**Background**

Toy shops and large retail chains want a new leading item for their action-toy shelves: a toy car that drives by itself, turns into a dinosaur, and turns back again without help. It is for children from three years up. The chains order each season, want several colours of the same toy, and send back whole lots when toys jam or break. We plan on 200,000 a year.

**Goals**

- It drives at 0.35 m/s or more, and covers at least 1 m between two changes.
- Each change takes no more than 4 s. Head, jaw, arms and tail take part, with a roar and lights.
- When it meets a wall or a chair leg, it finds a free way by itself.
- The dinosaur stands unaided and is at least 140 mm high.
- Switched off at any moment, it keeps its pose.
- One on/off switch is the only control.

**Constraints**

- As a car: at most 230 mm long, 120 mm wide and 100 mm high. As a dinosaur: at most 250 mm long and 180 mm high.
- At most 450 g with cells.
- Supply: 4.5 V from three LR6 (AA) cells, each up to 14.5 mm across and 50.5 mm long. The child must not reach them without a tool, and the fastener must stay with its cover.
- Children will hold, push and pull the moving limbs, running or not. These must give way and work again afterwards.
- Use is indoors on hard, level floors, with drops from table height.
- It must pass EN 71-1 and EN IEC 62115.
- A new colour must not need a new shape or a changed mechanism.

# The design

**What has to be lifted**

The toy will weigh about 400 g with its cells. The body with head, tail and cells rises in the change, about 300 g; the legs add little. I estimate its centre at 38 mm ahead of the rear axle, so the moment about that axle is 2.94 N × 38 mm = 112 mN m. This load sizes the slow half of the drive. The other hard case is a child who holds a limb while the motor runs.

**The whole car rears up**

One layout keeps the chassis level and folds a torso up from it. The drive wheels then stay on the floor, so the dinosaur drives off unless a clutch or a second motor stops it. I let the whole chassis rear about the rear axle instead. The front wings are the legs. They turn on a hip 42 mm ahead of the rear axle and 39 mm up, and carry the front wheels 80 mm from it. An 85° swing rears the body by 62°, lifts the drive off the floor and leaves 70 mm between the axles.

At the start the body rises 0.65° for each degree of hip (80 × cos 13° / 120), so the hip needs 112 × 0.65 = 73 mN m.

**One motor that never reverses**

A second motor would let the toy drive for as long as it likes. It would also add 17 g and a second motor driver. One FA-130 motor running one way does both jobs. A 10:36 gear pair drives a layshaft at about 2,200 rpm, with the fast branch at its front end and a worm in its middle.

The slow branch is 24 × 4 × 3.75 = 360 to 1, so a cycle takes 9.7 s. A plain crank would keep the hip within 2° of the car's pose for only 0.9 s, or 0.4 m of driving. A face cam with a groove can dwell: 110° of its turn for each stroke (3.0 s), 100° as a car (2.7 s) and 40° as a dinosaur. The groove drives its follower both ways.

**Getting away from walls**

A fixed drive axle would need a bump sensor and a reverse gear. I put two 20 mm wheels in a turret that swivels without a stop, 71 mm ahead of the rear axle. An upright shaft drives them, 5.4 to 1 from the layshaft: 410 rpm, or 0.43 m/s. As a car, the front tyres are set 0.5 mm off the floor, so at most the legs' own weight rests on them through the drive's play. The turret then carries up to 3.9 N × 45 / 71 = 2.5 N.

Against a wall the treads slip at about 0.8 × 2.5 N × 10 mm = 20 mN m. That is 13 mN m on the upright shaft, and the same torque turns the turret until the way is free. The layshaft must give 13.3 / 3.6 = 3.7 mN m, against 3 rated and 12 at stall. The turret's rim runs 1 mm clear of its ring.

**Torque through cam and hip**

At its steepest the groove moves the hip 1.27° per degree of cam, so 73 mN m at the hip asks 93 at the cam and 0.26 at the layshaft without losses. With about 20 percent efficiency that is 1.3 mN m, under half of the rated 3. The worm's slope is 0.1, so friction above about 0.1 holds the pose when the power is off.

The cam rocks a toothed sector that turns a nine-tooth hip pinion. At a clutch torque of 220 mN m the pinion's teeth carry 220 / 5.4 = 41 N on 4 mm of width, about 24 MPa in acetal of module 1.2. Both legs are keyed to a 5 mm steel hexagon, so they cannot twist apart. It runs in the gearbox alone, on acetal hubs of 7.8 and 8.2 mm.

**A clutch for rough hands**

On the hip shaft, a keyed disc is pressed by 30 N onto three ridges with 25° flanks. Without friction it slips at 30 × 5.4 × tan 25° = 76 mN m. With a friction of 0.3 on flanks and keys that rises to about 220, three times the need; with 0.2 it is only about 150. The slip torque therefore has to be measured. After a slip the ridges drop back into step.

**Head, jaw, arms and tail from one crank**

Separate cams would need more room and more gears. A 7 mm crank on the hip shaft works everything through flat acetal links: arms 47°, head 10°, jaw 35° on the head, tail 89°. The links turn on headed steel pins with 3 mm shoulders.

**Shells, gears and steel at 200,000 a year**

This volume pays for injection moulds throughout. The shells are ABS, coloured in the mass, so a new colour is new granulate; only the wheel hubs are sprayed. The see-through pieces are blue-tinted polycarbonate. Gears, cam and links are acetal, which slides well on steel; against itself it wears faster, so the gears are greased. Most shell walls are 1.6 mm, the head's 2 mm, with about 1° of draft and, in several of them, 0.8 mm inside corners. Where steel shuts on steel, the edges lean 3.5°.

Pins and round shafts are cut or headed from steel wire, the two hexagon shafts are turned from drawn bar, and the cell contacts are stamped. Motor, switch, speaker, LEDs, plugs and screws are bought.

**Cells, lamps and leads**

The cells lie side by side behind a door with a captive M2.5 screw in a brass insert. The lamps for mouth and flanks sit in the chassis and shine into clear pieces, so no lead crosses a hinge. The leads run to one board on the gearbox's left side. Supply, motor and speaker each have a plug of their own kind. The board cuts a stalled motor.

**Building and opening it**

Contacts, switch and flank lamps go into the chassis first. The gearbox is closed round motor, turret and hip shaft, gets cam and sector outside, and drops in from above. Linkage, board and leads follow while all is open. Then the body closes over the works, and tail, head, arms, rear wheels and legs go on. Each flank window is bonded last, over the hip screw. A leg therefore cannot come off without breaking that bond; I accept this, as only the cells need service.

**Check against the brief**

- Speed: met by calculation with fresh cells, 0.43 m/s; to be tested as they run down, since a fifth less motor speed uses up the margin. Run between changes: met, 2.7 s × 0.43 = 1.16 m.
- Change: met with fresh cells, 3.0 s; to be tested with worn ones. Limbs and lights: met. Roar: not met, as no sensor tells the board when a change begins. A small switch worked by the cam must tell it, at the cost of two leads and an input on the board.
- Finding a free way: to be tested; it depends on the grip of the floor.
- Height as a dinosaur: met, about 168 mm. Standing unaided: to be tested. I estimate the centre of mass only 12 mm ahead of the rear axle. The stern hangs about 1 mm off the floor and catches a backward tilt. All four wheels roll freely, so the floor must be level.
- Keeping its pose: to be tested with grease; it holds as long as the worm's friction stays above about 0.1.
- One switch: met.
- Car size: met, about 203 × 106 × 90 mm. Dinosaur: met, about 220 × 168 mm. Mass: about 400 g against 450 g, but only as an estimate; the weights of all pieces have to be added up to show it.
- Cells, tool and captive screw: met. Three cells of 14.5 mm take 43.5 mm of the bay's 45.4, and one of 50.5 mm leaves its spring 3.1 mm of the 53.6 between the contacts. The door's screw needs a screwdriver, and a washer keeps it on the door.
- Forced limbs: not met at head, jaw, tail and arms, the legs to be tested. The legs have the clutch. The head is the weak spot: if a hand blocks its nod while the body rears, it can put about 160 N in mid-stroke, and more toward the end, on a link that buckles at about 127 N with free ends. Held arms or a held jaw bring their levers close to acetal's yield. Near the end of the rearing, held arms or a held jaw also press the 1.8 mm thick neck rod with up to 220 / 3.4 = 65 N, and with free ends it buckles at about 52 N. This rod and the levers must be made stouter. The tail's 61 mm rod is slender too, and a hand that lifts the tail of the car compresses it. With free ends it buckles at about 36 N, before the clutch slips at 220 / 3.6 = 61 N. Head link and tail rod must each get a preloaded spring that gives before they buckle, and the head's must stretch as well: in the dinosaur its crank stands near dead centre, so a push down on the snout never reaches the clutch. Force and room have to be worked out.
- EN 71-1, EN IEC 62115 and drops: not met at the jaw, the rest to be tested. The jaw can press with an estimated 17 N at the chin, and harder toward the hinge. The jaw link must be sprung too, so softly that a finger in the mouth, even near the hinge, isn't hurt; that force has to be worked out and measured, and room found for the link to stretch.
- Colours: met.

**Stiff links and a roar without a cue**

The model that follows has neither the three sprung links, nor the stouter neck rod and levers, nor the cam's switch. All of these hold up the release, the jaw's spring first, as it guards fingers.

design.py (build123d, millimetres) builds the pieces and their assembly, and ends with product, the parts list, where each made piece names the folder of its shop programs. Part 1 of 4:

FILE: design.py
"""Self-transforming dinosaur car. One motor drives a swivelling turret and a slow cam; the cam swings the legs, the body rears on its back wheels, and rods work head, jaw, arms and tail."""

import bisect
import functools
import itertools
import math

from build123d import *


# Body panels are drawn on the car's lines: x from nose to tail, zero on the floor under the rear axle, the right side at +y.
# Outlines are (x, z) from the side, (x, y) from above and (y, z) from the front. Swings count anticlockwise, seen from the left.
WALL = 1.6
DRAFT = 1.0
SHUT = 3.5  # lean of the edges along which a mould's steel shuts on steel
PLAY = 0.3  # between mouldings that pass each other
TIGHT, SNUG = 0.05, 0.03  # of a press fit, on the diameter; the less for knurled steel in ABS
SCREW, PILOT, CLEAR, BOSS, COUNTERBORE = 2.3, 1.9, 2.6, 4.8, 5.0  # tapping screws in ABS
HEX, HEX_LEAD = 3.0, 0.4  # the arm shaft across flats, and its chamfer
HIP_HEX, HIP_SHAFT = 5.0, 40  # the hip shaft across flats, and half its length
HIP_TIGHT, HIP_GRIP = 0.08, 4.5  # of its press fits: more than the drawn bar's tolerance, h11; and their length without draft
END_THREAD, END_DRILL = (3, 5.5), (2.5, 7.5)  # M3 in both its ends: across, deep
LEAD_IN = 0.25
WIRE, AXLE = 2.0, 3.0  # steel shafts
SECTIONS = 12  # even steps of a lofted panel
RUN = 0.15  # a steel shaft's play in a moulded hole
SEAM, SEAM_DEEP = 0.5, 0.3  # panel lines
COVE, SMALL_COVE = 0.8, 0.6  # inside corners between walls: half the wall of a shell, and of the gearbox
RELIEF = (0.5, 0.43)  # in the corners of a hexagon socket: its radius, and how far inside the corner its centre lies
GATE_POCKET = (2.6, 0.6, 1.3)  # sinks a gate below a face that seats: wide, deep, and high on a rim
PEG_ROOM, PEG_LEAD = 0.45, 0.3  # a peg's play in its hole where it isn't to locate, and the chamfer on its tip

# Axes
REAR_AXLE, FRONT_AXLE = (0, 22), (-120, 21.5)
HIP, SHOULDER, NECK, TAIL_HINGE = (-42, 39), (-75, 37), (-103, 47.5), (10, 75)
TURRET = (-71, 0)
HIP_SWING, HIP_OVER = 85, 4  # the cam drives the hip so much further, to make good the play that the weight takes up

# Road wheels
TRACK = 48.5  # to the outer side walls
REAR_R, REAR_WIDE, FRONT_R, FRONT_WIDE = 22, 18, 21, 15
TYRE_WALL, TREAD_BLOCKS, TREAD_RIBS = 2.0, 30, 60
RIM_R, RIM_DEEP, RIM_GRIP, SPOKES, CAP_R = 13.3, 4.5, 2.9, 7, 4.6
STUB, REAR_AXLE_END, AXLE_CAP = 5.0, 46.2, (5.6, 5)

# Legs
COVER_Y, LEG_Y, HAUNCH_Y = 29.5, 31, 46
COVER_BEND = [(-171, 17.5), (-127, COVER_Y), (0, COVER_Y)]
LEG_ROWS = [
    (19, [(-132, 12), (-155, 14), (-156, 34), (-146, 41), (-128, 49.5), (-108, 52.5), (-96, 45.5), (-76, 46), (-54, 47), (-56, 28), (-70.3, 15.5), (-79.5, 6.5), (-105, 6.5)]),
    (33, [(-132, 12.5), (-151, 14.5), (-152.5, 33.5), (-144.5, 40.5), (-127.6, 49.1), (-108, 52.1), (-96, 45.1), (-76, 45.6), (-54.5, 46.5), (-56.5, 28.5), (-70.8, 16), (-79.5, 7), (-105, 7)]),
    (41.5, [(-131, 13), (-146.5, 15), (-147.5, 33), (-141, 40), (-127, 48.5), (-109, 51), (-96, 44.6), (-77, 45), (-58, 44), (-59, 29), (-71.7, 16.4), (-80, 7.5), (-105, 7.5)]),
    (45.3, [(-130, 13.5), (-142, 15.5), (-143, 32.5), (-137, 39.5), (-126, 47), (-110, 49), (-96, 43.6), (-79, 43.5), (-66, 40), (-66, 28), (-73, 17.1), (-80.5, 8.5), (-105, 8.5)]),
    (HAUNCH_Y, [(-128, 16), (-136, 19), (-137, 30), (-132, 38), (-124, 44.5), (-111, 46.5), (-97, 41.5), (-80, 41.5), (-70, 37), (-69.5, 27), (-74.4, 18.4), (-82.4, 11), (-105, 11)]),
]
HEADLAMP = [(-148, 28.5), (-137, 33), (-127, 43), (-136, 42)]
ARCH_R, DISH_R = 23, 21.3
GRILLE = [(-170, 18.5), (-138, 19), (-138, 27.5), (-170, 28)]  # the hollow between splitter and nose
GRILLE_PLAN = [(-152, 19), (-147.3, 35), (-141.5, 43), (-137, 60)]
FENDER_FIN = [(-132, 37.5, 2, 42, 44), (-124, 37.5, 2.8, 45, 52), (-113, 37.3, 3.2, 47, 57), (-105, 37, 3.4, 45, 61), (-102, 37, 3.2, 44, 58), (-100, 37, 2.8, 42, 47)]  # x, y, half width, foot, crown
FENDER_STEP = [(-127, 40.2, 1.6, 42, 45), (-119, 40.2, 2, 44, 51.5), (-109, 40, 2.2, 44, 55), (-103, 39.6, 1.8, 42, 48.5)]
INNER_CREST = [(-96, 33.4, 2, 42, 44), (-89, 33.4, 2.2, 42, 51), (-77, 33.4, 2.2, 42, 54), (-66, 33.4, 2.2, 43, 52.5), (-54, 33.4, 2, 43, 50)]
OUTER_CREST = [(-86, 40.5, 2, 41, 43), (-79, 40.3, 2.4, 41, 48), (-68, 40, 2.4, 40, 49.5), (-55, 39.5, 2.2, 39, 47.5)]
FLANK = [(-64, 27, 27), (-60, 27, 45), (-47, 27, 58), (-30, 27, 59), (-19.5, 27, 45), (-20.5, 27, 35), (-31, 27, 19.5), (-52, 27, 20.5),
         (-62, 41, 28), (-58, 41, 45), (-43, 41, 56), (-30.5, 40, 57), (-20.5, 44, 44), (-21.5, 44, 36), (-32, 47, 22), (-57, 45, 26.5),
         (-58, 47.5, 30.5), (-57, 47.5, 43), (-29, 47.5, 47), (-26, 47.5, 39), (-30, 47.5, 27)]
FLANK_FIN = [(-62, 27, 44), (-48.5, 27, 69), (-31.5, 27, 64.5), (-24, 27, 44), (-55.5, 37, 46), (-43.5, 36.5, 67), (-33, 37.5, 63.5), (-26, 38.5, 46)]
FLANK_VENT = [(-57.3, 50), (-54.2, 50.2), (-45, 65), (-48.2, 65.5)]
FLANK_LINES, FLANK_STUD = [[(-44.5, 54.3), (-30.5, 48.3)], [(-45.5, 53), (-46.3, 50.3), (-51.3, 46.3)]], (-33.8, 53)
WINDOW_FRAME = (1.6, 0.8)  # wide, proud
WINDOW, WINDOW_Y = [(-55.5, 32), (-55, 41.5), (-30.5, 45), (-28, 39), (-31.5, 29.5)], 47.5
DISC, DISC_R = (-85, 27), 12
LEVER = [(-86, 36), (-79.5, 34), (-78.5, 22), (-84, 11.5), (-111, 11), (-116, 15.5), (-111, 20.5), (-95, 23.5)]
LEVER_Y, LEVER_SEAT = (49.9, 53.2), 44.2
LEG_SCREWS = [(-144, 33), (-102.5, 42), (-84, 15)]
HIP_SCREWS = [(-64, 36.5), (-26, 41.5)]
LEG_HUB, LEG_HUB_Y, LEG_SEAT, LEG_BOSS = 9.5, 26, 2.4, 11.4
HUB_RIBS, HUB_RIB = [((-46, 38.3), (-62, 37)), ((-44, 43.4), (-62.5, 39.2)), ((-38, 37.5), (-28.5, 38.9)), ((-39, 42.6), (-28.5, 43.8)), ((-42, 43), (-40, 62)), ((-38.5, 36.5), (-28, 29.5))], 1.7  # from, to
WINDOW_LEDGE = 0.8
ARM_REST = [(-101, 8), (-91, 8), (-91, 9.8), (-101, 9.8)]
LEG_STOP = [(-94.8, 9), (-93, 9), (-93, 15.2), (-94.8, 15.2)]  # stands on the rest, and meets the forearm when a leg is forced up past the car's pose

# Head, drawn about the neck pivot. Rows: x, crown, shoulder (y, z), cheek (y, z), half width low down.
HEAD_WALL = 2.0
HEAD_ROWS = [(-61, -8, (10, -9), (13, -15), 15), (-52, 1.5, (13, 0), (16.8, -8), 19), (-42, 9.5, (17.5, 8), (21.8, -3), 24), (-25, 20, (22, 17.5), (26.8, 1), 28.3),
             (-8, 27, (21.5, 23.5), (27, 9), 28.8), (8, 31, (19, 28), (26.8, 12), 28.8), (20, 33, (17, 31), (26, 11), 28.3), (38, 25, (15, 22), (24, 6), 26.5)]
HEAD_ENDS = [(-57.5, 6, -24), (-55, 14, -24), (-44, 30, -24), (0, 45, -24), (32, 45, -24), (41, 24, -24), (42, 10, -24), (-50, 5, 40), (-47.5, 13, 40), (-37, 29, 40), (0, 44, 40), (7, 44, 40), (14, 22, 40), (15, 10, 40)]
LIP = [(-70, -14), (-56, -13.5), (-50, -11), (-47, -8.5), (-40, -6), (-30, -3.8), (-21, -5.5), (-18, -5), (-7.5, 9.5), (-2, 11.8), (8.5, 10.5), (23.5, -2.5), (33, 2.5), (50, 2.5)]
NAPE = (21.5, 8)  # half width and height of the arch over the body
EYE = [(-48, -3.5), (-24, 15.5), (-20.5, 12), (-21.5, -2), (-30, -0.5)]
EYE_FLOOR = [(-48, 16.6, -3.5), (-23, 20.3, 15), (-21.5, 25.4, -2)]
GILL = [(15, 26), (20, 27), (32, 3), (27, 1), (19, 12)]
CANOPY = [(-34, 5.5), (-27, 8), (-15, 18.5), (-1, 18), (2.5, 13.5), (-5.5, 3)]
CANOPY_PEGS, CANOPY_HOLE = [(-27, 0, 14.5), (-8, 12, 21), (-8, -12, 21)], 2.5  # x, y, tip
CROWN = [(6, 8), (9, 11.5), (18, 10)]
BONNET = [(-52, 8.5), (-26, 16), (-21, 12)]
HEAD_LINES = [[(-19.3, 21.6), (-11.8, 24.4), (-1.5, 22.6)], [(-19.3, 23.4), (-16, 25.2)], [(6.5, 24.3), (12.5, 23.4)], [(-3, 2.5), (5.8, 9.2)]]
HEAD_SCREWS, HEAD_SEAT = [(-36, 8), (-36, -8)], -6.5
PALATE = [(-53.8, 5.5), (-50.5, 12.5), (-42, 18), (-29, 22.5), (32, 22.5)]
PALATE_Y = 21.1  # inside its side walls
GUM_LOW = [(-58, -15), (-48, -12), (-42, -10), (-13, -10)]
GUM_BACK = [(-7, -5), (0, -6), (15, -6.5), (21.5, -1)]
GUM_TOP = [(9, 9.5), (-9, 10), (-21, -3.5), (-42, -4), (-58, -11.5)]
THROAT, THROAT_Y = [(-17, -9), (-15, -12), (-10, -15.5), (-3, -18.5)], 12
UPPER_TEETH = [(-51.6, 2.3, 2.6, -15.7), (-49.5, 7.3, 2.6, -15.2), (-43.5, 11.3, 4.6, -17), (-34, 16.3, 4.6, -16.5), (-28, 19.8, 2.8, -13.5), (-22.5, 20.3, 2.8, -14)]  # x, y, root, tip
LUG_WEB = (-9, 5.3, 8, 9.6)  # joins the link's lug to the side wall: from x, to x, from z, to z
JAW_Y, CHEEK_Y, CHEEK_R = 25.4, 22.8, 10.3
JAW_PLAN = [(-53.5, 6), (-50, 13.5), (-41.5, 20.5), (-30, 25), (-10, JAW_Y)]
JAW_RIM, JAW_LOW, JAW_FLOOR = [(-58, -16.3), (-21, -13)], -27, -20.5
JAW_ARM = [(-22, -13), (-8.3, 6.1), (5, -2), (-1.5, -10), (-16, -27), (-24, -27)]
LOWER_TEETH = [(-50, 4.9, -14.3), (-45.5, 13.6, -13.6), (-38.5, 19, -12.6), (-31, 21.8, -12.2), (-25.3, 22.6, -11.7)]  # x, y, tip
JAW_RIBS, JAW_RIB_Y = (-29, -25.5, -22), 11
JAW_AJAR = 3  # the teeth keep it open so far
JAW_PIN, JAW_KEY, JAW_SOCKET = 6.0, 5.0, (12, 18.1)
WEDGE_WAY, WEDGE_FLARE, WEDGE_R, WEDGE_Y = 65, 27, 3.6, 24.1  # the jaw pins' heads, let into the cheeks from inside

# Arms, drawn about the shoulder
ARM_Y, HAND_Y, ARM_OUT, ARM_HUB = 23.5, 25.8, 29, 6.1
ARM = [(-5, 6.5), (4, 6.5), (8.5, -3), (12.7, -16), (7.5, -23), (-5.5, -33), (-10.5, -27), (-2.5, -20), (1.5, -14.5), (-6.5, -3)]
HAND = [(-3.5, -25), (-1, -31.5), (-5, -38), (-8, -41.5), (-10.5, -40.5), (-9.5, -36), (-12, -35.5), (-14.5, -38.5), (-16, -43), (-18.8, -42.5), (-18.8, -37), (-16, -32.5),
        (-18, -31.5), (-20, -34), (-21, -38), (-23.8, -37.5), (-23.8, -31), (-19, -25.5), (-10, -24.5)]
ARM_RIBS = [(6, (1.2, -2.5), (4.7, -11), 20, 4.7), (7, (6.3, -20), (-2.2, -27.5), 130, 5)]  # count, first, last, way, length
ARM_RINGS, ARM_RING = [(0, 1), (6.3, -15.5)], 4.2  # at shoulder and elbow

# Chassis
SPLIT = 22  # where the body sits on it
NOSE_X, NOSE_Y, SIDE_Y = -95.5, 21.5, 29
EAR_X, BAY_X, STERN_X = -62.7, -48, 14
FRONT_FLOOR, BAY_FLOOR, REAR_FLOOR = 10, 3.6, 7
STERN = [(15, REAR_FLOOR), (22.5, 20), (29, 62)]
STERN_PANEL = (17.4, 21.8, 3, 19)  # sunk in its slope: from x, to x, from y, to y
RING = [(17, 1.8), (20.3, 1.8), (22.7, 6), (23.2, SPLIT)]  # radius, z
RING_ROOM = [(17.1, 2.9), (19.4, 2.9), (19.5, 6.5), (20, 8), (20.3, SPLIT + 1)]
CHASSIS_SCREWS = [(-91.3, 17), (-58.5, 24.5)]
STERN_SCREW = (20, 24.9)
SPIGOT = (4.4, 1)  # the body's bosses sink into the chassis: across, deep
CHEST_Y, CHEST_Z, MOUTH_LAMP = 13.1, 38.3, (0, 35)  # the chassis's front wall rises into the body and holds the mouth's lamp
AXLE_EAR = (4.3, 26.2)  # half length, top
CELL_D, CELL_L, CELL_Z, CELL_X = 14.3, 50.3, 12.5, (-37, -22, -7)  # IEC LR6
BAY, BAY_Y, BAY_ROOF = (-44.7, 0.7), 27.2, 20.1
DOOR_SCREW, DOOR_TABS, DOOR_SEAT, TONGUE = (9.5, 0), (-14, 14), 6.2, 5
DOOR_THREAD, DOOR_WAIST, DOOR_HEAD, CLIP, INSERT = (2.5, 8), (1.9, 4), (4.5, 1.7), (4.5, 0.3), (3.5, 5)  # across, long: a captive M2.5 screw, its retaining washer and its insert
SLIDER, SWITCH, SWITCH_SCREW, SWITCH_Z = (8.4, -16), (7.7, -16), (13.5, -16), 14
SWITCH_BODY, SWITCH_KNOB, SWITCH_THROW, SWITCH_PINS = (6.7, 12.7, 6.4), 3.9, 2.2, 4.7  # SS-12D10
SOUND_SLOTS = [(6, 14, 20), (9.3, 12.5, 21), (12.6, 11, 22)]  # x, from y, to y
LENS_Y, LENS_Z = 19, (24, 62)

# Black body
BODY_NOSE_Y, BODY_TOP, DASH_Z = 20.4, 65.5, 52.5
BODY_NOSE = [(NOSE_X, 12), (NOSE_X + 0.7, 36), (-86, 38), (-78, DASH_Z), (-40, DASH_Z), (-40, 12)]
NECK_CHEEK = [(-95, 15), (-94.5, 28.5), (-108, 42.5), (-109.5, 48), (-106.5, 53), (-98, 54), (-80, 50), (-79.5, 15)]
SEAT = [(-64, 12, 12), (-62.9, 24.6, 12), (-44, 26, 12), (-44, 12, 12), (-62, 23.5, 56), (-62.5, 13, 60), (-57.5, 13.5, 68), (-57, 21, 68.5), (-53.5, 13.5, 68), (-53.5, 22, 68.5)]
SEAT_LINE = [(-61.9, 14.7), (-58.2, 14.9), (-57.9, 20), (-61.2, 22)]
DASH, DASH_R = (-61, 52), 9.5
FLANK_LAMP_AT, FLANK_LAMP_Y = (8.5, 300), 26.45  # from the hip: behind the window as a car and as a dinosaur
LAMP_SPARE = 2.5  # degrees that these lamps' slots run on past the car's pose, so that the legs' stops come first
HIP_GAP = 0.4  # round the legs' hubs, which run in the gearbox alone
DECK_SCREW, DECK_SEAT = (-41, 20), BODY_TOP - 1.3

# Rear deck, tail and spoiler
DECK_Z, DECK_Y = 70.5, 29
DECK = [(-53, 12, 45), (-52.5, 24, 45), (-46, DECK_Y, 45), (32.5, DECK_Y + 3, 45), (-52, 12, 68), (-51.5, 23.5, 67.5), (-45.5, 28.4, 67), (31.5, 31, 68), (-48, 12, DECK_Z), (-42, 26, DECK_Z), (30, 29, DECK_Z)]
DECK_POD = [(-50, 14.5, 66), (-45, 27.5, 66), (-2, 27.5, 66), (-2, 14.5, 66), (-44, 15.5, 71.5), (-41, 25.5, 71.5), (-25, 15.5, 73.3), (-24, 25.5, 73.3), (-5, 15.5, 73), (-5, 25.5, 73)]
REAR_WING = [(-25, 24, 45), (-25, 29, 45), (-7, 47.5, 45), (28.5, 47.5, 45), (32, 33, 45), (32, 24, 45), (-24, 24, 68), (-24, 28.5, 67), (-6.5, 47, 53), (28, 47, 54), (-9, 41.5, 64), (27.5, 42, 63.5), (6, 32.5, 70), (30.5, 32, 69), (30.5, 24, 69)]
POD_DIMPLES, POD_BLOCK, POD_SEAMS = [(-49, 15), (-46.5, 21.3)], [(-25.5, 17.5), (-25, 24), (-17, 24), (-17, 17.5)], (-14, -9)
WING_RING, WING_LINES = (-6, 36), [[(-7.2, 38.4), (-8.4, 40.8)], [(-4.2, 34), (1.5, 31.8)], [(-8.3, 34.6), (-14, 31.5)], [(-2, 46.3), (-0.5, 43.2), (26.5, 43.6)]]
WING_RIBS, WING_STRAKE = [[(2.5, 37), (8, 36.6)], [(3, 39), (8.5, 38.6)]], [(10, 36.4), (10, 38.4), (27.5, 37.5), (28, 33.8)]
DECK_RIM = [(-70, BODY_TOP), (-22.4, BODY_TOP), (-7, 52), (45, 53)]
TAIL_WELL = (0, 20, 15.7)  # from x, to x, half width
TAIL_ROOT = [(-36, 12, 71), (17, 13.6, 71), (-35.5, 11.6, 77), (16.5, 13.3, 77.5), (-35, 7, 81.5), (-12, 8.5, 84), (12, 9, 83.5)]
TAIL_TIP = [(-65, 6, 66), (-53, 9.5, 66), (-39, 14, 66), (-32, 14.4, 66), (-64.5, 5.5, 71), (-52.5, 8.8, 75), (-38.5, 13.2, 76), (-32.5, 13.6, 76), (-62, 3.5, 73.5), (-52, 5.5, 78.5), (-38, 7, 81.5), (-33, 7.5, 82.5)]
TAIL_RIM = [(-70, 68), (-62, 68), (-54, 71.2), (30, 71.2)]
TAIL_SEAMS, TAIL_RIDGE, TAIL_RIB = (-31, -12), [(-51.5, 7.9), (-39.5, 11.8)], (-34.8, -33.4, 74)  # the rib inside its step: from x, to x, down to z
PIPES, PIPE_D, PIPE_Y = [(-21, 77), (-15, 77.7), (-9, 78.4)], 4.4, 19.5
SPOILER_Y = 39.5
SPOILER_PLATE = [(5.5, 80.5), (9, 86), (16, 89.5), (42, 87), (35, 79.5), (26, 78), (9, 78)]
SPOILER_BLADE = [(10, 80), (26, 81.5), (40, 84), (40, 85.6), (26, 84), (10, 81.8)]
SPOILER_TAB, TAB_Y = [(38.5, 83.8), (43.5, 84.6), (43.5, 86.2), (38.5, 85.35)], (32, 38.3)
SPOILER_STRUT, STRUT_Y = [(-1, DECK_Z), (10.2, 81), (28, 83), (21, DECK_Z)], (20.5, 23.5)
SPOILER_PEGS, SPOILER_HOLE, SPOILER_SLOT = [(5, 22), (17, 22)], 2.4, 2.8

# Gear train: motor, layshaft, and from there turret and cam
MODULE, BACKLASH, PINION, PINION_LONG = 0.5, 0.1, 10, 4
SHIFT = 0.4  # modules: the slow pinions' teeth stand so much further out, their wheels' further in
STOUT, STOUT_SHIFT = 25, 0.3  # pressure angle and shift of the two stages that bear the clutch's full torque
LAY_GEAR, TURRET_CROWN, WORM_WHEEL, IDLER = 36, 36, 24, 40
FOOT_MODULE, FOOT_PINION, AXLE_CROWN = 0.7, 8, 12
AXLE_TOOTH, AXLE_TOOTH_Z = [(3.6, 0.55, 0.2, 0.14), (3.9, 0.68, 0.28, 0.16), (4.25, 0.85, 0.5, 0.24), (4.9, 1.05, 0.68, 0.18)], (-0.72, -0.15, 0.6)  # radius, then half widths at root, waist and tip
CAM_MODULE, IDLER_PINION, CAM_GEAR = 0.8, 8, 30
LAY_Z, LAY_X, PINION_R = 28.5, (-64, 17), MODULE * PINION / 2
MOTOR_X, MOTOR_Z = 11, LAY_Z + MODULE * (PINION + LAY_GEAR) / 2
WORM_FLANGE, WORM_NECK = (5.4, 0.7), 0.6  # at its rear end: across and thick, and the thread's run-out before it
WORM_R, WORM_LONG, COLLAR, LAY_NOSE = 2.5, 8, (3, 1), 1.6  # the worm is pressed home on the layshaft's collar, over its thinner nose
MOTOR_CAN, MOTOR_BOSSES, MOTOR_SHAFT, MOTOR_TAGS = (20.1, 15.1, 25), ((6.15, 1.7), (9.9, 2.3)), (-28.6, 9.4), (-22.5, 3.5, 9.3)  # FA-130, from its face
CRADLE, CRADLE_GAP = (-4, -2.6), 4  # the rib that carries the motor's can: from x, to x; and its gap for the layshaft
WORM_AT, CAM = (-32.15, LAY_Z + WORM_R + MODULE * WORM_WHEEL / 2), (-18.8, 43.5)
BOX_WALL, BOX_LEFT, BOX_RIGHT, BOX_LOW = 1.2, 8.8, 13.4, 23.9
BOX = [(-50.9, BOX_LOW), (-50.9, 43), (-43.7, 56), (-37.5, 62), (-26, 62), (-10, 57.5), (18.5, 57.5), (18.5, 17.2), (11.4, 17.2), (11.4, BOX_LOW)]
BOX_NOSE, BOX_NOSE_Y, BOX_STERN_Y = (-83, -57, 22.6, 33.2), 11.8, 11.4
BOX_SCREWS, BOX_SEAT = [(-85.4, 29), (-55.2, 36.2), (-5.8, 54.3), (9.2, 54.3)], 2.5
BOX_FEET, FOOT_Z, FOOT, FOOT_COLLAR = [(-54.6, 16.8), (-54.6, -16.8), (-14.5, -14.5)], 27, 1.8, 3.8
GEAR_SHAFT, SHAFT_SEAT, FOOT_PINION_Z = 19, 5.6, 12.8
JOURNAL, CLOSE, CROWN_HUB = 2.5, 0.1, (-2.05, 2)  # the turret swivels on the thick middle of its shaft, with so little play
WHEEL_FACE, IDLER_Y, CAM_GEAR_Y, ARM_LUG = 1.25, (1.9, 4.7), (7.9, 11.9), 4
IDLER_HUB = (7.6, 0.2)  # across, and its end: wider than the boss that it runs against
AXLE_CROWN_Y, AXLE_BLOCK, CROWN_JOURNAL = FOOT_MODULE * (FOOT_PINION / 2 + SHIFT), 2.5, 3.7
TURRET_R, TURRET_Z = 18.4, (3.8, 5, 21.6)
DRIVE_R, DRIVE_Y, DRIVE_WIDE, TREAD, TREAD_STRETCH = 10, 10.3, 3.2, 1.6, 0.2
TURRET_SCREW, TURRET_SEAT, TURRET_WINDOW = (-12, 0), 6.2, (10.5, 0)

# Cam and sector
CAM_Y, GROOVE_Y, SECTOR_Y = (13.8, 18.4), 16, (18.7, 23.1)
CAM_R, CAM_KEY, FOLLOWER_D, GROOVE = 17.2, 5, 3, 3.2
CAM_TIMES = (20, 110, 100, 110)  # degrees: half the dwell as a dinosaur, lying down, dwell as a car, rearing
HIP_MODULE, HIP_PINION, SECTOR_GEAR, HIP_BACKLASH = 1.2, 9, 28, 0.05
HIP_PHASE = 3  # sets a gap of the pinion toward the cam, which goes in past it
SECTOR_WAY, FOLLOWER = 63, (17, -64.5)  # from the hip; length and way as a car
SECTOR_POST = 4.4
HIP_SLACK, STROKE_STEPS = 1.8, 27

# Overload clutch on the hip shaft: its disc slides on keys and rides up three ridges at 220 N mm, three times what rearing asks, then drops back into step
# The spring's thrust is shut in between the legs' hubs, which are screwed to the shaft's ends.
HIP_BEARING, CLUTCH_FLANGE, CLUTCH_Y, SHROUD_Y, PINION_Y = 6, (5.2, 6.4), (15.4, 17.2), (17.3, 18.4), (19, 23)
CLUTCH_D, CRANK_HUB, PINION_HUB = 12.2, 7.8, 8.2
SLEEVE_D, KEY_D, KEY_WIDE, KEY_ROOT, STRUT_ARC = 7.4, 9, 1.8, 0.4, (88, 222)
RIDGES, RIDGE_R, RIDGE_HIGH, RIDGE_CREST, RIDGE_RAMP = 3, 5.4, 0.6, 0.3, 25
CUP_D, CUP_ARC, CUP_EYE, CUP_MOUTH, CUP_Y = (14.4, 17), (120, 280), 11.2, 35, (23.2, 25)  # the gearbox's bearing outboard of the pinion
SPRING_D, SPRING_WIRE, SPRING_COILS, SPRING_Y, SPRING_FREE = 11.8, 1.2, 3, (CLUTCH_FLANGE[1], CLUTCH_Y[0]), 14.2  # 30 N as fitted

# Levers as (length, way as a car); the rods' lengths follow from them
HIP_CRANK, ROCKER, JAW_LEVER, TAIL_LEVER, HEAD_CRANK, HEAD_LUG = (7, 58), (11.5, 66), (11.1, 47), (6.5, -18), (7, 93), (16.5, 84)
INNER_ROD_Y, LEVER_PLATE_Y, OUTER_ROD_Y = (9.1, 11.7), (12, 14.2), (14.5, 16.3)
HEAD_SIDE = 1.4  # the head's link lies so much further out
EYE_R, HUB_D, PIN_HEAD, PIN_SHOULDER = 2.8, 6.2, (4.4, 0.8), 3
PIN_GRIP, LINK_PIN, LONG_LINK_PIN = INNER_ROD_Y[1] - INNER_ROD_Y[0], OUTER_ROD_Y[0] - INNER_ROD_Y[1], OUTER_ROD_Y[1] - INNER_ROD_Y[1]  # the knurled end, and the shoulders for one eye and for two
TAIL_LUG_Y = (INNER_ROD_Y[0] + LINK_PIN, TAIL_WELL[2] - PLAY)

# Electrics
BOARD, BOARD_AT, BOARD_Y, BOARD_THICK = (38, 24), (-12, 43.5), 14.4, 1.2
BOARD_HOLES, BOARD_PROPS = [(-15.5, -8.5), (15.5, 8.5)], [(4, 4.5), (9, -4.5)]
# Only the lamps share a plug, and any of them may take any lamp's socket. Three-pole plugs have their leads on the outer poles.
SOCKETS = {"supply": (14, -8.4, "PH", 2), "motor": (-6.6, -8.4, "PH", 3), "speaker": (-2.6, 8.4, "ZH", 3),
           "left flank": (1, -8.4, "ZH", 2), "right flank": (7, -8.4, "ZH", 2), "mouth": (-12, 8.4, "ZH", 2), "rear": (6.8, 8.4, "ZH", 2)}  # x, y, JST series, poles
HEADER, PLUG_HIGH = {"PH": (3.9, 4.5, 6), "ZH": (3, 3.5, 4.5)}, {"PH": 8, "ZH": 5.6}  # longer than its row of poles, wide, high; high as mated
POLE_PITCH, POLE_OFF, POLE_HOLE = {"PH": 2, "ZH": 1.5}, {"PH": 0.55, "ZH": 0.45}, {"PH": 1.5, "ZH": 1}
SPEAKER, SPEAKER_D, SPEAKER_Y = (1, 42), 27, (19, 21, 23.5)
LEAD_NOTCH = 2.4  # in the top of the speaker's nest: holds its leads clear of the cam
SOUND_HOLE, SOUND_PITCH = 3.2, 5
STRIP, CONTACT_WIDE, CONTACT_Z, CONTACT_Y = 0.3, 7, 26.6, 26.8
CONTACT_SCREW_Y, CONTACT_BEND, CONTACT_BACK = 22.2, 0.8, 2.8  # the flanges lie outboard of the cam
CONTACT_LEG = [(CONTACT_Y - CONTACT_BEND - CONTACT_SCREW_Y, 90), (17.3, 0)]  # from the screw: a flat length, then a bend
CONTACT_X, CELL_SIDES = (CELL_X[1] - CELL_X[0]) / 2, (1, -1, 1)  # from a screw to its legs; where each cell's plus end lies
COIL_D, COIL_WIRE, COIL_TURNS, COIL_FITTED, COIL_FREE = 4.8, 0.45, 3, 2 * CONTACT_Y - CELL_L, 6.3  # at each minus end: 3.2 N on a cell of 49.2, 5.4 N on one of 50.5
LENS_LAMP, LENS_SOCKET, LAMP_RIM, LAMP_HOLE = (-13, 27), 4.2, 1, 3.1

# The leads' ways, from each part toward the board
POWER_LEAD, LAMP_LEAD = 0.9, 0.7
PLUS_WAY = [(-35, 20, 27.2), (-33.5, 16.5, 27.6), (-29, 15.5, 24.5), (-20, 15.8, 23), (-12, 15.8, 23), (-5, 16, 24.7), (1, 15.5, 25), (7, 9, 21.5), (7.7, -4, 22), (7.7, -11.3, 23)]
SWITCHED_WAY = [(7.7, -16, 24), (7.2, -17.5, 27), (4, -21.5, 28.5), (1.2, -24.5, 30.3)]
MINUS_WAY = [(-7, -21, 27.2), (-4, -21, 28.3), (0.5, -20.5, 26.5), (3.5, -23, 27), (3.2, -25.2, 30)]
LEAD_WAYS = {  # wire, way, and how the two leads lie apart
    "motor": (POWER_LEAD, [(-11.5, -9.3, 40), (-15, -11.3, 39), (-21, -11.5, 33.5), (-22, -14, 29.5), (-21.5, -19, 29.7), (-19.5, -24, 30.4)], (1, 0, 0)),
    "speaker": (LAMP_LEAD, [(1, 20.4, 52), (1, 20, 56.5), (1, 16.5, 59.8), (1.5, 5, 60), (3, -8, 59.7), (-2, -18.5, 59.5), (-11, -23.5, 58.5)], (0.8, 0, 0)),
    "left flank": (LAMP_LEAD, [(-37.7, -22.5, 31.6), (-35.5, -20.3, 31), (-30, -21.5, 30.5), (-22, -26, 28.8), (-12.8, -25.8, 30.3)], (0, 0, 0.8)),
    "right flank": (LAMP_LEAD, [(-37.7, 22.5, 31.6), (-37.5, 19.5, 29.7), (-37.5, 15.5, 24.5), (-36, 10, 22.7), (-24, -8, 22.7), (-8, -11, 23), (-5.5, -17, 29), (-5.2, -23, 30.3)], (0.8, 0, 0)),
    "mouth": (LAMP_LEAD, [(-89, 0, 35), (-86.5, -3.5, 35), (-85, -11, 33.5), (-79, -15, 29), (-68, -15.5, 29), (-59, -16, 32.5), (-48, -18, 31), (-37, -17.8, 31), (-33, -20, 37), (-32.5, -22, 50), (-28, -24.5, 56.5)], (0, 0.8, 0)),
    "rear": (LAMP_LEAD, [(18.2, -13, 52.1), (14, -14.5, 53.5), (8.5, -21.5, 56.5), (-2, -24.5, 57.5)], (0, 0, 0.8))}


def polar(centre, r, way):
    return (centre[0] + r * math.cos(math.radians(way)), centre[1] + r * math.sin(math.radians(way)))


def way_to(a, b):
    return math.degrees(math.atan2(b[1] - a[1], b[0] - a[0]))


def meet(a, ra, b, rb, side):
    """The point ra from a and rb from b, to the left (1) or right (-1) of the line a to b."""
    d = math.dist(a, b)
    return polar(a, ra, way_to(a, b) + side * math.degrees(math.acos((ra * ra + d * d - rb * rb) / (2 * ra * d))))


def rock(pivot, lever, swing, other, arm):
    """How far the arm on the other pivot swings when a rod joins it to this lever."""
    tip = polar(other, *arm)
    start = polar(pivot, *lever)
    side = math.copysign(1, math.sin(math.radians(arm[1] - way_to(other, start))))
    now = meet(other, arm[0], polar(pivot, lever[0], lever[1] + swing), math.dist(start, tip), side)
    return (way_to(other, now) - arm[1] + 180) % 360 - 180


def rearing(hip):
    """How far the body has reared when the legs have swung so far and the front wheels touch the floor."""
    wheel = polar(HIP, math.dist(HIP, FRONT_AXLE), way_to(HIP, FRONT_AXLE) + hip)
    return max(0, way_to(REAR_AXLE, wheel) % 360 - 180 - math.degrees(math.asin((REAR_R - FRONT_R) / math.dist(REAR_AXLE, wheel))))


def cam_lift(turn):
    """The hip's swing when the cam has turned so far from the middle of the dinosaur's dwell."""
    dwell, fall, rest, rise = CAM_TIMES
    ramp = lambda part: (1 - math.cos(math.pi * min(max(part, 0), 1))) / 2
    return (HIP_SWING + HIP_OVER) * (1 - ramp((turn % 360 - dwell) / fall) + ramp((turn % 360 - dwell - fall - rest) / rise))


IDLER_AT = meet(WORM_AT, MODULE * (PINION + IDLER) / 2, CAM, CAM_MODULE * (IDLER_PINION + CAM_GEAR) / 2, 1)
SECTOR = polar(HIP, HIP_MODULE * (HIP_PINION + SECTOR_GEAR) / 2, SECTOR_WAY)
CAM_RATIO = -WORM_WHEEL * IDLER * CAM_GEAR / PINION / IDLER_PINION  # turns of the layshaft
CAM_DRAWN = CAM_TIMES[3] * (math.acos(1 - 2 * HIP_SWING / (HIP_SWING + HIP_OVER)) / math.pi - 1) - CAM_TIMES[0]  # the cam's turn as the hip passes HIP_SWING, rearing
FLANK_LAMP = polar(HIP, *FLANK_LAMP_AT)
JAW_KEY_WAY = JAW_LEVER[1] - JAW_AJAR - WEDGE_WAY
SECTOR_RATIO = HIP_PINION / SECTOR_GEAR
ARM_SWING = rock(HIP, HIP_CRANK, HIP_SWING, SHOULDER, ROCKER)


def spot(axis, u, v, level):
    return Vector({"x": (level, u, v), "y": (u, level, v), "z": (u, v, level)}[axis])


def rect(u0, u1, v0, v1):
    return [(u0, v0), (u1, v0), (u1, v1), (u0, v1)]


def whole(half):
    """An outline from its half on the right side."""
    return [*half, *((u, -v) for u, v in reversed(half) if v)]


def hexagon(across, way=0, centre=(0, 0)):
    return [polar(centre, across / math.sqrt(3), way + 60 * k) for k in range(6)]


def corners(points):
    ring = [complex(*p) for p in points]
    return list(zip(ring[-1:] + ring[:-1], ring, ring[1:] + ring[:1]))


def inset(points, by):
    """The outline with every side moved in by that much."""
    inward = 1j if sum((b.conjugate() * c).imag for _, b, c in corners(points)) > 0 else -1j
    moved = []
    for a, b, c in corners(points):
        p, q = (b - a) / abs(b - a), (c - b) / abs(c - b)
        moved.append(b + by * inward * (p + q) / (1 + (p.conjugate() * q).real))
    return [(p.real, p.imag) for p in moved]


def sketch(axis, points, level, r=0):
    """A flat outline square to the axis, its corners rounded to r as far as their sides allow."""
    at = lambda p: spot(axis, p.real, p.imag, level)
    if not r:
        return Face(Wire.make_polygon([spot(axis, *p, level) for p in points]))
    arcs = []
    for a, b, c in corners(points):
        p, q = (a - b) / abs(a - b), (c - b) / abs(c - b)
        half = math.acos((p.conjugate() * q).real) / 2
        run = min(r / math.tan(half), 0.45 * abs(a - b), 0.45 * abs(c - b))
        arcs.append((at(b + run * p), at(b + (p + q) / abs(p + q) * run * (1 - math.sin(half)) / math.cos(half)), at(b + run * q)))
    return Face(Wire([e for arc, after in zip(arcs, arcs[1:] + arcs[:1]) for e in (Edge.make_three_point_arc(*arc), Edge.make_line(arc[2], after[0]))]))


def pad(axis, points, start, end, r=0, draft=DRAFT):
    """The outline extruded along the axis, narrowing from start to end by the draft."""
    if not draft:
        return Solid.extrude(sketch(axis, points, start, r), spot(axis, 0, 0, end - start))
    top = inset(points, abs(end - start) * math.tan(math.radians(draft)))
    return Solid.make_loft([sketch(axis, points, start, r).outer_wire(), sketch(axis, top, end, r).outer_wire()], ruled=True)


def across(points, half=60, r=0):
    """A side outline extruded through the whole width."""
    return pad("y", points, -half, half, r, draft=0)


def post(axis, centre, d, start, end, draft=0.6):
    """A round boss or core pin, d across at start and narrowing toward end."""
    base, high = Plane(spot(axis, *centre, start), z_dir=spot(axis, 0, 0, end - start)), abs(end - start)
    return Solid.make_cone(d / 2, d / 2 - high * math.tan(math.radians(draft)), high, base) if draft else Solid.make_cylinder(d / 2, high, base)


def bore(axis, d, start=-40, end=40, centre=(0, 0)):
    return post(axis, centre, d, start, end, draft=0)


def pilot(axis, centre, mouth, end):
    """The hole for a tapping screw."""
    return post(axis, centre, PILOT, mouth, end, draft=0.55)


def hexagon_bore(across, way, mouth, grip, end, centre=(0, 0), taper=2):
    """A tapered lead-in from the mouth, then the press fit for a hexagon shaft."""
    outline = hexagon(across, way, centre)
    return [pad("y", outline, grip, mouth, draft=-taper), pad("y", outline, grip, end, draft=0)]


def corner_reliefs(across, way, start, end, draft=0):
    """Round the corners of a hexagon socket out, so that it grips on its flats and has no notch."""
    r, inward = RELIEF
    return [post("y", polar((0, 0), across / math.sqrt(3) - inward, way + 60 * k), 2 * r, start, end, draft) for k in range(6)]


def seat(axis, d, mouth, end, centre=(0, 0)):
    """A hole for a shaft or pin, with a lead-in at its mouth."""
    return bore(axis, d, mouth, end, centre) + post(axis, centre, d + 2 * LEAD_IN, mouth, mouth + math.copysign(LEAD_IN + 0.05, end - mouth), draft=45)


def fan(centre, r, start, end):
    """An outline that takes in the arc from one way to the other."""
    return [centre, *(polar(centre, r, start + (end - start) * k / 4) for k in range(5))]


def strip(a, b, wide):
    """The outline of a rib or groove from a to b."""
    return [polar(p, wide / 2, way_to(a, b) + turn) for p, turn in ((a, 90), (a, -90), (b, -90), (b, 90))]


def shut_lean(high):
    return high * math.tan(math.radians(SHUT))


def splayed(x0, x1, top, low):
    """The side outline of a slot, or of the blade that fills it: x0 to x1 at the top, and wider toward its foot."""
    return [(x0, top), (x1, top), (x1 + shut_lean(top - low), low), (x0 - shut_lean(top - low), low)]


def band(points, wide=SEAM):
    """The outline of a panel line or rib that runs through the points."""
    run = [complex(*p) for p in points]
    ways = [(b - a) / abs(b - a) for a, b in zip(run, run[1:])]
    mitres = [0.5j * wide * (p + q) / (1 + (p.conjugate() * q).real) for p, q in zip(ways[:1] + ways, ways + ways[-1:])]
    return [((p + side * m).real, (p + side * m).imag) for side in (1, -1) for p, m in [*zip(run, mitres)][::side]]


def turned(profile, centre=(0, 0)):
    """A (radius, z) outline revolved about an upright axis."""
    return Solid.revolve(sketch("y", profile, 0), 360, Axis.Z).moved(Pos(*centre))


def flow(axis, rows, wall=0, soft=0.25, sink=0):
    """A smooth body along the axis, guided by rows of (level, outline). A small soft leaves creases at the outlines' corners; wall and sink give the room inside."""
    rows = [(level - sink * k / (len(rows) - 1), [complex(*p) for p in inset(points, wall)]) for k, (level, points) in enumerate(rows)]
    mix = lambda a, b, t: (a[0] + (b[0] - a[0]) * t, [p + (q - p) * t for p, q in zip(a[1], b[1])])
    for _ in range(4):
        rows = [rows[0], *(mix(a, b, t) for a, b in zip(rows, rows[1:]) for t in (0.25, 0.75)), rows[-1]]
    run = [0, *itertools.accumulate(math.hypot(b[0] - a[0], sum(abs(q - p) for p, q in zip(a[1], b[1])) / len(a[1])) for a, b in zip(rows, rows[1:]))]
    steps = [(bisect.bisect(run, s) - 1, s) for s in (run[-1] * k / SECTIONS for k in range(SECTIONS))]
    rows = [*(mix(rows[i], rows[i + 1], (s - run[i]) / (run[i + 1] - run[i])) for i, s in steps), rows[-1]]
    wires, marks = [], [round(k * len(rows[0][1]) / 3) for k in range(4)]
    for level, ring in rows:
        ring, edges = ring + ring[:2], []
        for first, last in zip(marks, marks[1:]):
            poles = [p + (q - p) * t for p, q in zip(ring[first:last + 1], ring[first + 1:]) for t in (soft, 1 - soft)]
            poles = [(poles[0] + poles[1]) / 2, *poles[1:-1], (poles[-2] + poles[-1]) / 2]
            edges.append(Edge.make_bspline([spot(axis, p.real, p.imag, level) for p in poles], [0, 0, *range(len(poles) - 1), len(poles) - 2, len(poles) - 2], 2))
        wires.append(Wire(edges))
    return Solid.make_loft(wires)


def pillow(axis, points, start, end, edge, soft=0.25):
    """A smooth outline raised from start to end, its edge rounded over that width."""
    return flow(axis, [(start, points), (start + 0.75 * (end - start), inset(points, 0.12 * edge)), (end, inset(points, edge))], soft=soft)


def gem(points, wall=0, both=False):
    """A faceted body over the points (and their mirror images), or the room inside its wall."""
    outer = room = ConvexPolyhedron([*points, *((x, -y, z) for x, y, z in points if both)], mode=Mode.PRIVATE).solid()
    for face in outer.faces() if wall else []:
        kept = room.split(Plane(face).offset(-wall), Keep.BOTTOM)
        room = kept[0] if isinstance(kept, list) else kept
    return room


def coved(room, r=COVE, where=lambda middle: True):
    """The room with its sharp edges rounded, so that the walls round it meet in a radius."""
    room, normals = room.solid(), {}
    for face in room.faces():
        for edge in face.edges():
            normals.setdefault(edge, []).append(face.normal_at(edge.center()))
    return room.fillet(r, [edge for edge, ways in normals.items() if ways[0].get_angle(ways[-1]) > 40 and where(edge.center())])


def coved_gem(points, wall, r=COVE, both=True):
    """The room inside a faceted body, with all its edges rounded."""
    return gem(points, wall + r, both).offset_3d([], r, kind=Kind.ARC)


def on_level(shape, axis, level):
    """Its edges that lie square to the axis at that level."""
    return shape.edges().filter_by(lambda edge: all(abs((edge @ t).dot(axis.direction) - level) < 0.01 for t in (0, 0.5, 1)))


def pair(*solids):
    return [s for solid in solids for s in (solid, solid.mirror(Plane.XZ))]


def sides(*points):
    return [(x, side * y) for x, y in points for side in (1, -1)]


def cut(*solids):
    add(solids, mode=Mode.SUBTRACT)


def keep(solid):
    add(solid, mode=Mode.INTERSECT)


def within(solid, *limits):
    """What lies inside all the limits."""
    with BuildPart() as common:
        add(solid)
        for limit in limits:
            keep(limit)
    return common.part


def mirrored(part):
    with BuildPart() as other:
        add(part)
        mirror(about=Plane.XZ, mode=Mode.REPLACE)
    return other.part


def raised(outline, body, high, start, end, draft=0):
    """A panel or rib, drawn from above, that stands so high on a faceted body."""
    return within(pad("z", outline, start, end, draft=draft), body.moved(Pos(0, 0, high)))


def scalloped(r, count, groove, deep, level):
    """A tyre's section: round lands between V grooves."""
    half, step = math.degrees(groove / r / 2), 360 / count
    at = lambda radius, way: Vector(*polar((0, 0), radius, way), level)
    return Wire([e for way in (k * step for k in range(count)) for e in (
        Edge.make_line(at(r, way - half), at(r - deep, way)), Edge.make_line(at(r - deep, way), at(r, way + half)),
        Edge.make_three_point_arc(at(r, way + half), at(r, way + step / 2), at(r, way + step - half)))])


def tyre(r, wide, hole, boss_end, seat=0):
    """A hard hollow tyre, its outer side wall on z = 0 and open toward -z: block shoulders, a ribbed crown and a well for the hub."""
    third, floor = wide / 3, -RIM_DEEP - 1.5
    with BuildPart() as wheel:
        with BuildSketch(Plane.XZ) as section:
            Polygon((0, 0), (r - 2.6, 0), (r - 1.3, -1.2), (r - 1.1, -2 * third), (r - 1.3, -wide), (0, -wide), align=None)
            fillet(section.vertices().group_by(Axis.Y)[-1].sort_by(Axis.X)[-1], 2)
        revolve(axis=Axis.Z)
        add([Solid.make_loft([scalloped(r - 0.45, TREAD_BLOCKS, 1.1, 0.5, inner), scalloped(r - 0.7, TREAD_BLOCKS, 1.1, 0.5, outer)], ruled=True) for inner, outer in ((-third - 0.5, -1.4), (-2 * third, -wide))])
        add(Solid.make_loft([scalloped(r, TREAD_RIBS, 1, 0.35, -2 * third), scalloped(r - 0.06, TREAD_RIBS, 1, 0.35, -third - 0.5)], ruled=True))
        cut(turned([(r - 1.1 - TYRE_WALL, -wide - 1), (r - 1.4 - TYRE_WALL, -TYRE_WALL), (RIM_R + 1.5, -TYRE_WALL), (RIM_R + 1.4, floor), (0, floor), (0, -wide - 1)]))
        add(post("z", (0, 0), 8.4, floor + 0.1, boss_end))
        grip = RIM_R + TIGHT
        cut(turned([(0, -RIM_DEEP), (grip, -RIM_DEEP), (grip, RIM_GRIP - RIM_DEEP), (grip + 0.25, 0.1), (0, 0.1)]), post("z", (0, 0), hole, 1 - RIM_DEEP, -30, draft=-0.55))
        if seat:
            cut(post("z", (0, 0), AXLE_CAP[0] + 0.5, 1 - RIM_DEEP, seat))
    return wheel.part


def make_rear_tyre():
    return tyre(REAR_R, REAR_WIDE, AXLE + 0.2, SIDE_Y + 0.2 - TRACK, REAR_AXLE_END - AXLE_CAP[1] - 0.2 - TRACK)


def make_front_tyre():
    return tyre(FRONT_R, FRONT_WIDE, STUB + PLAY, -FRONT_WIDE)


def make_hub():
    """Seven dished spokes in a beaded rim, bonded into the tyre's well."""
    with BuildPart() as hub:
        with BuildSketch(Plane.XZ):
            Polygon((RIM_R, -RIM_DEEP), (RIM_R, RIM_GRIP - RIM_DEEP), (RIM_R - 0.05, -0.3), (RIM_R - 0.3, 0), (RIM_R - 1.6, 0), (RIM_R - 1.9, -1), (RIM_R - 2, -RIM_DEEP), align=None)
            with BuildLine():
                Polyline((0, 1.1), (0, -0.8), (2.2, -0.8), (3.4, -2.1), (4, -2.2), (4.1, -RIM_DEEP), (CAP_R + 1.3, -RIM_DEEP), (CAP_R + 1.2, -1.8), (CAP_R + 0.8, -1.2), (CAP_R - 0.6, -1.2))
                RadiusArc((CAP_R - 0.6, -1.2), (0.5, 1.1), -4.7)
                Line((0.5, 1.1), (0, 1.1))
            make_face()
        revolve(axis=Axis.Z)
        spoke = Solid.make_loft([sketch("x", [(-w, -RIM_DEEP), (w, -RIM_DEEP), (w - 0.1, top - 0.6), (w - 0.6, top), (0.6 - w, top), (0.1 - w, top - 0.6)], x).outer_wire() for x, w, top in ((CAP_R, 1.1, -1.9), (RIM_R - 1.2, 1.4, -0.7))], ruled=True)
        with PolarLocations(0, SPOKES):
            add(spoke)
        with PolarLocations(CAP_R + 0.1, SPOKES):
            add(post("z", (0, 0), 1.3, -1.4, -0.7, draft=12))
        with PolarLocations(RIM_R - 0.95, 4 * SPOKES, start_angle=180 / SPOKES / 4):
            add(post("z", (0, 0), 1.1, -0.1, 0.35, draft=20))
        wide, deep, high = GATE_POCKET
        cut(pad("z", rect(RIM_R - deep, RIM_R + 1, -wide / 2, wide / 2), -RIM_DEEP, high - RIM_DEEP))
    return hub.part


def leg_parting(y):
    """All that lies further in than the cover's inner face, moved out by y."""
    return pad("z", [*((x, v + y) for x, v in COVER_BEND), (0, -20), (COVER_BEND[0][0], -20)], -30, 100, draft=0)


@functools.cache
def leg_bodies(wall):
    """Wing, flank and fin, or the room inside them."""
    with BuildPart() as wing:
        add(flow("y", LEG_ROWS, wall, soft=0.2, sink=wall))
        cut(within(pad("y", inset(GRILLE, -wall), 60, 10), pad("z", [(-175, 5), *((x + 1.1 * wall, y) for x, y in GRILLE_PLAN), (-175, 60)], 0, 40, draft=0)))
        cut(leg_parting(-1 - wall))
    return [wing.part, gem(FLANK, wall), gem(FLANK_FIN, wall)]


def crest(rows):
    return flow("x", [(x, [(y - w, foot), (y + w, foot), (y + 0.45 * w, top), (y - 0.45 * w, top)]) for x, y, w, foot, top in rows], soft=0.12)


def cover_level(x):
    (x0, y0), (x1, y1) = COVER_BEND[:2]
    return min(y1, y0 + (y1 - y0) * (x - x0) / (x1 - x0))


@functools.cache
def wheel_arch():
    return [post("y", FRONT_AXLE, 2 * ARCH_R + 1, 50, 20, draft=SHUT), pad("y", [(-143, 0), (-141, 21), (-99, 21), (-97, 0)], 50, 20, draft=SHUT)]

def make_right_leg():
    """Front wing, haunch and flank in one shell, open toward the body."""
    with BuildPart() as leg:
        add(leg_bodies(0))
        cut(pad("y", FLANK_VENT, 45, 28, draft=0) - gem(FLANK_FIN, 0.6))
        cut(pad("z", HEADLAMP, 60, 34, r=0.8, draft=2) - leg_bodies(0.5)[0])
        for rows in (FENDER_FIN, FENDER_STEP, INNER_CREST, OUTER_CREST):
            add(crest(rows))
        add(post("y", DISC, 2 * DISC_R + 3.5, HAUNCH_Y - 1.2, HAUNCH_Y + 0.7, draft=15))
        cut(*(pad("y", band(line), 39, 50, draft=0) - gem(FLANK, SEAM_DEEP) for line in FLANK_LINES))
        add([within(bore("y", 2.8, 39, 50, FLANK_STUD), gem(FLANK).moved(Pos(0, 0.7, 0))), pad("y", inset(WINDOW, -WINDOW_FRAME[0]), WINDOW_Y - 0.2, WINDOW_Y + WINDOW_FRAME[1], r=2.5, draft=15)])
        cut(leg_parting(LEG_Y - COVER_Y))
        for room in leg_bodies(WALL):
            cut(room)
        wing, flank, _ = leg_bodies(WALL / 2)
        add([within(post("y", p, BOSS, cover_level(p[0]) + 3.8, 50, draft=-0.6), wing if p[0] < HIP[0] else flank) for p in LEG_SCREWS + HIP_SCREWS])
        add(within(pad("y", inset(WINDOW, -1.2), WINDOW_Y - 1, WINDOW_Y - WALL - 1.2, r=2), flank))
        add(post("y", DISC, BOSS + 3.2, HAUNCH_Y - 0.5, LEVER_SEAT - WALL))
        cut(post("y", DISC, BOSS + PLAY, LEVER_SEAT, 50, draft=-1))
        cut(*(pilot("y", p, cover_level(p[0]) + 3.7, cover_level(p[0]) + 9.4) for p in LEG_SCREWS + HIP_SCREWS))
        for room in wheel_arch():
            cut(room)
        cut(pad("y", WINDOW, 50, WINDOW_Y - WALL, r=1.5, draft=0), pad("y", inset(WINDOW, WINDOW_LEDGE), 50, WINDOW_Y - WALL - 1.3, r=1, draft=0))
        cut(post("y", DISC, CLEAR, 40, 50, draft=0), bore("y", 2.6, 40, 50, polar(DISC, 7, 90)))
    return leg.part


def make_left_leg():
    return mirrored(make_right_leg())


def lamp_slot(wide):
    """The arc that a flank lamp sweeps in the leg's cover."""
    r, way = FLANK_LAMP_AT
    with BuildSketch(Plane.XZ.offset(-20)) as slot:
        SlotArc(Edge.make_three_point_arc(*(polar(HIP, r, way - hip) for hip in (-LAMP_SPARE, HIP_SWING / 2, HIP_SWING + HIP_OVER))), wide)
    return Solid.extrude(slot.sketch.face(), (0, 20, 0))


@functools.cache
def make_right_leg_cover():
    """Closes the leg, and carries the hip's ribbed hub, the wheel's stub axle and a rest for the arm."""
    floor, hub_end = LEG_Y + 0.3, HIP_SHAFT + WALL
    with BuildPart() as cover:
        add(leg_bodies(0))
        keep(leg_parting(LEG_Y - COVER_Y))
        low = across([(-150, 19.5), (-134, 18.5), (-123, 9.5), (-90, 9.5), (-90, 60), (-150, 60)])
        add(within(post("y", FRONT_AXLE, 2 * DISH_R + 2.6, 24, floor + 1.4, draft=1.5), low))
        cut(leg_parting(0), post("y", FRONT_AXLE, 2 * DISH_R, 24, floor, draft=SHUT), across([(-139, 0), (-139, 18.5), (-134, 18), (-123, 9), (-101.5, 9), (-101.5, 0)]))
        add(pad("y", [(-121.3, 42.8), (-119.7, 42.8), (-116.2, 9.7), (-117.8, 9.7)], floor + 0.1, floor - 1.5, draft=3))
        cut(*(pad("y", rect(x - 1.8, x + 1.8, 18, 21.6), 25, 35, draft=0) for x in (FRONT_AXLE[0] - 6, FRONT_AXLE[0] + 7.5)))
        add([post("y", FRONT_AXLE, STUB + 2.5, floor + 1, TRACK - FRONT_WIDE - PLAY), post("y", FRONT_AXLE, STUB, TRACK - RIM_DEEP + PLAY, floor + 1, draft=-0.55)])
        cut(pilot("y", FRONT_AXLE, TRACK - RIM_DEEP + 0.4, TRACK - RIM_DEEP - 7))
        add([pad("y", outline, COVER_Y + 0.5, ARM_Y - 0.5) for outline in (ARM_REST, LEG_STOP)])
        slope = [post("y", HIP, 40, LEG_Y + 1, hub_end - 0.4, draft=57), bore("y", 60, COVER_Y, LEG_Y + 1.8, HIP)]
        add([within(pad("y", strip(*rib, HUB_RIB + 0.2), LEG_Y - 0.1, hub_end, draft=0.6), limit) for rib in HUB_RIBS for limit in slope])
        add([post("y", HIP, LEG_HUB, LEG_Y, LEG_HUB_Y), post("y", HIP, LEG_BOSS, LEG_Y - 0.1, hub_end)])
        cut(*hexagon_bore(HIP_HEX - HIP_TIGHT, HIP_CRANK[1], 25, HIP_SHAFT - HIP_GRIP, HIP_SHAFT, HIP, taper=0.55), post("y", HIP, 6.6, LEG_HUB_Y, LEG_HUB_Y + 0.9, draft=45))
        cut(bore("y", END_THREAD[0] + 0.2, 25, 50, HIP), lamp_slot(4.6))
        for p in LEG_SCREWS + HIP_SCREWS:
            level = cover_level(p[0])
            add(post("y", p, COUNTERBORE + 2.2, level - 1, level + 3.8) - leg_parting(0.8))
            cut(post("y", p, COUNTERBORE, level - 2, level + LEG_SEAT), post("y", p, CLEAR, level, level + 5, draft=0))
    return cover.part


def make_left_leg_cover():
    return mirrored(make_right_leg_cover())


@functools.cache
def make_right_window():
    """A louvred pane, bonded on the flank's ledge last of all: the hip's screw is behind it."""
    with BuildPart() as window:
        add(pad("y", inset(WINDOW, TIGHT), WINDOW_Y - WALL, WINDOW_Y, r=1.5, draft=0))
        cut(within(Compound([pad("y", rect(x, x + 1, 20, 50), WINDOW_Y + 0.1, WINDOW_Y - 0.35, draft=25) for x in range(-53, -30, 3)]), pad("y", inset(WINDOW, 1), 40, 50, draft=0)))
    return window.part


def make_left_window():
    return mirrored(make_right_window())


@functools.cache
def make_right_side_lever():
    """Clear trim: a disc on the haunch and a hollow blade that reaches over the front wheel."""
    seat = HAUNCH_Y + 0.7
    with BuildPart() as lever:
        add([pillow("y", LEVER, *LEVER_Y, 2, soft=0.18), post("y", DISC, 2 * DISC_R, LEVER_Y[0] + 0.6, seat)])
        ribs = [post("y", DISC, 2 * DISC_R - 0.3, seat - 1, 60, draft=-0.6) - post("y", DISC, 2 * DISC_R - 3, seat - 1, 60, draft=1), post("y", DISC, BOSS, 40, 60, draft=-0.6)]
        cut(pillow("y", inset(LEVER, 1.3), seat - 0.5, LEVER_Y[1] - 1.4, 1.4, soft=0.18).cut(*ribs))
        add([post("y", polar(DISC, 7, 90), 2.4, seat - 2, LEVER_Y[1] - 1.2, draft=-0.55), post("y", DISC, BOSS, LEVER_SEAT, seat + 0.1, draft=-0.6)])
        cut(pilot("y", DISC, LEVER_SEAT - 0.1, LEVER_Y[1] - 1.2))
    return lever.part


def make_left_side_lever():
    return mirrored(make_right_side_lever())


@functools.cache
def skull(wall):
    rows = []
    for x, top, shoulder, cheek, low in HEAD_ROWS:
        half = [(low, -40), cheek, shoulder]
        rows.append((x, [(-low, -40), *half, (0, top), *((-y, z) for y, z in half[:0:-1])]))
    return flow("x", rows, wall, soft=0.13)


def below(line, low=-60):
    """All that lies under a line drawn from the side."""
    return across([*line, (line[-1][0], low), (line[0][0], low)])


def eye_socket(outline, depth=0):
    return pad("y", outline, 12, 32, draft=-2).split(Plane(Face(Wire.make_polygon(EYE_FLOOR))).offset(-depth), Keep.TOP)


def nape():
    return pad("x", splayed(-NAPE[0], NAPE[0], NAPE[1], -20), 20, 50, r=3, draft=0)


def make_head():
    """Bonnet and skull, with a raised panel, sunken eyes, nostrils and a bed for the canopy."""
    with BuildPart() as head:
        add(skull(0))
        add(within(pad("z", whole(CROWN), 20, 40, r=1.5, draft=6), skull(-1)))
        add(within(pad("z", whole(BONNET), -8, 25, r=2), skull(-0.5)))
        keep(gem(HEAD_ENDS, both=True))
        cut(*(groove - skull(SEAM_DEEP) for line in HEAD_LINES for groove in pair(pad("z", band(line), 2, 40, draft=0))))
        cut(pad("z", whole(CANOPY), 0, 40, r=1, draft=-1) - skull(1))
        cut(*pair(eye_socket(EYE)))
        add(pair(within(pad("y", GILL, 12, 32, draft=2), skull(-1), gem(HEAD_ENDS, both=True).moved(Pos(-0.8, 0, 0)))))
        cut(*(nostril - gem(HEAD_ENDS, 0.7, both=True) for nostril in pair(pad("x", [(8.5, -20), (12, -20), (12.5, 10), (8, 10)], -62, -50, draft=0))))
        cut(coved(within(skull(HEAD_WALL), coved_gem(HEAD_ENDS, WALL, 2)), where=lambda p: p.Z > LIP[0][1]).cut(*pair(eye_socket([(-50, -5), (-50, 30), (-18.5, 30), (-19.5, -3.2), (-30, -1.8)], 1.3))))
        add([within(post("z", p, BOSS, -5, 20, draft=-0.6), skull(1.4)) for p in HEAD_SCREWS])
        cut(*(pilot("z", p, -5.1, 4) for p in HEAD_SCREWS), *(bore("z", CANOPY_HOLE, 0, 40, peg[:2]) for peg in CANOPY_PEGS))
        cut(below(LIP), nape())
    return head.part


def make_canopy():
    """The front peg centres it and the head's recess squares it; the rear pegs have room all round."""
    with BuildPart() as canopy:
        add(pad("z", inset(whole(CANOPY), 0.05), 0, 40, r=1))
        keep(skull(-0.4))
        cut(skull(0.94))
        add([within(bore("z", CANOPY_HOLE - (PEG_ROOM if y else TIGHT), z, 40, (x, y)), skull(0.3)) for x, y, z in CANOPY_PEGS])
    return canopy.part


def fang(x, y, root, start, tip):
    way = math.copysign(1, tip - start)
    return turned([(0, start), (root / 2, start), (0.42 * root, tip - way * min(0.8 * root, 0.6 * abs(tip - start))), (0.45, tip), (0, tip)], (x, y))
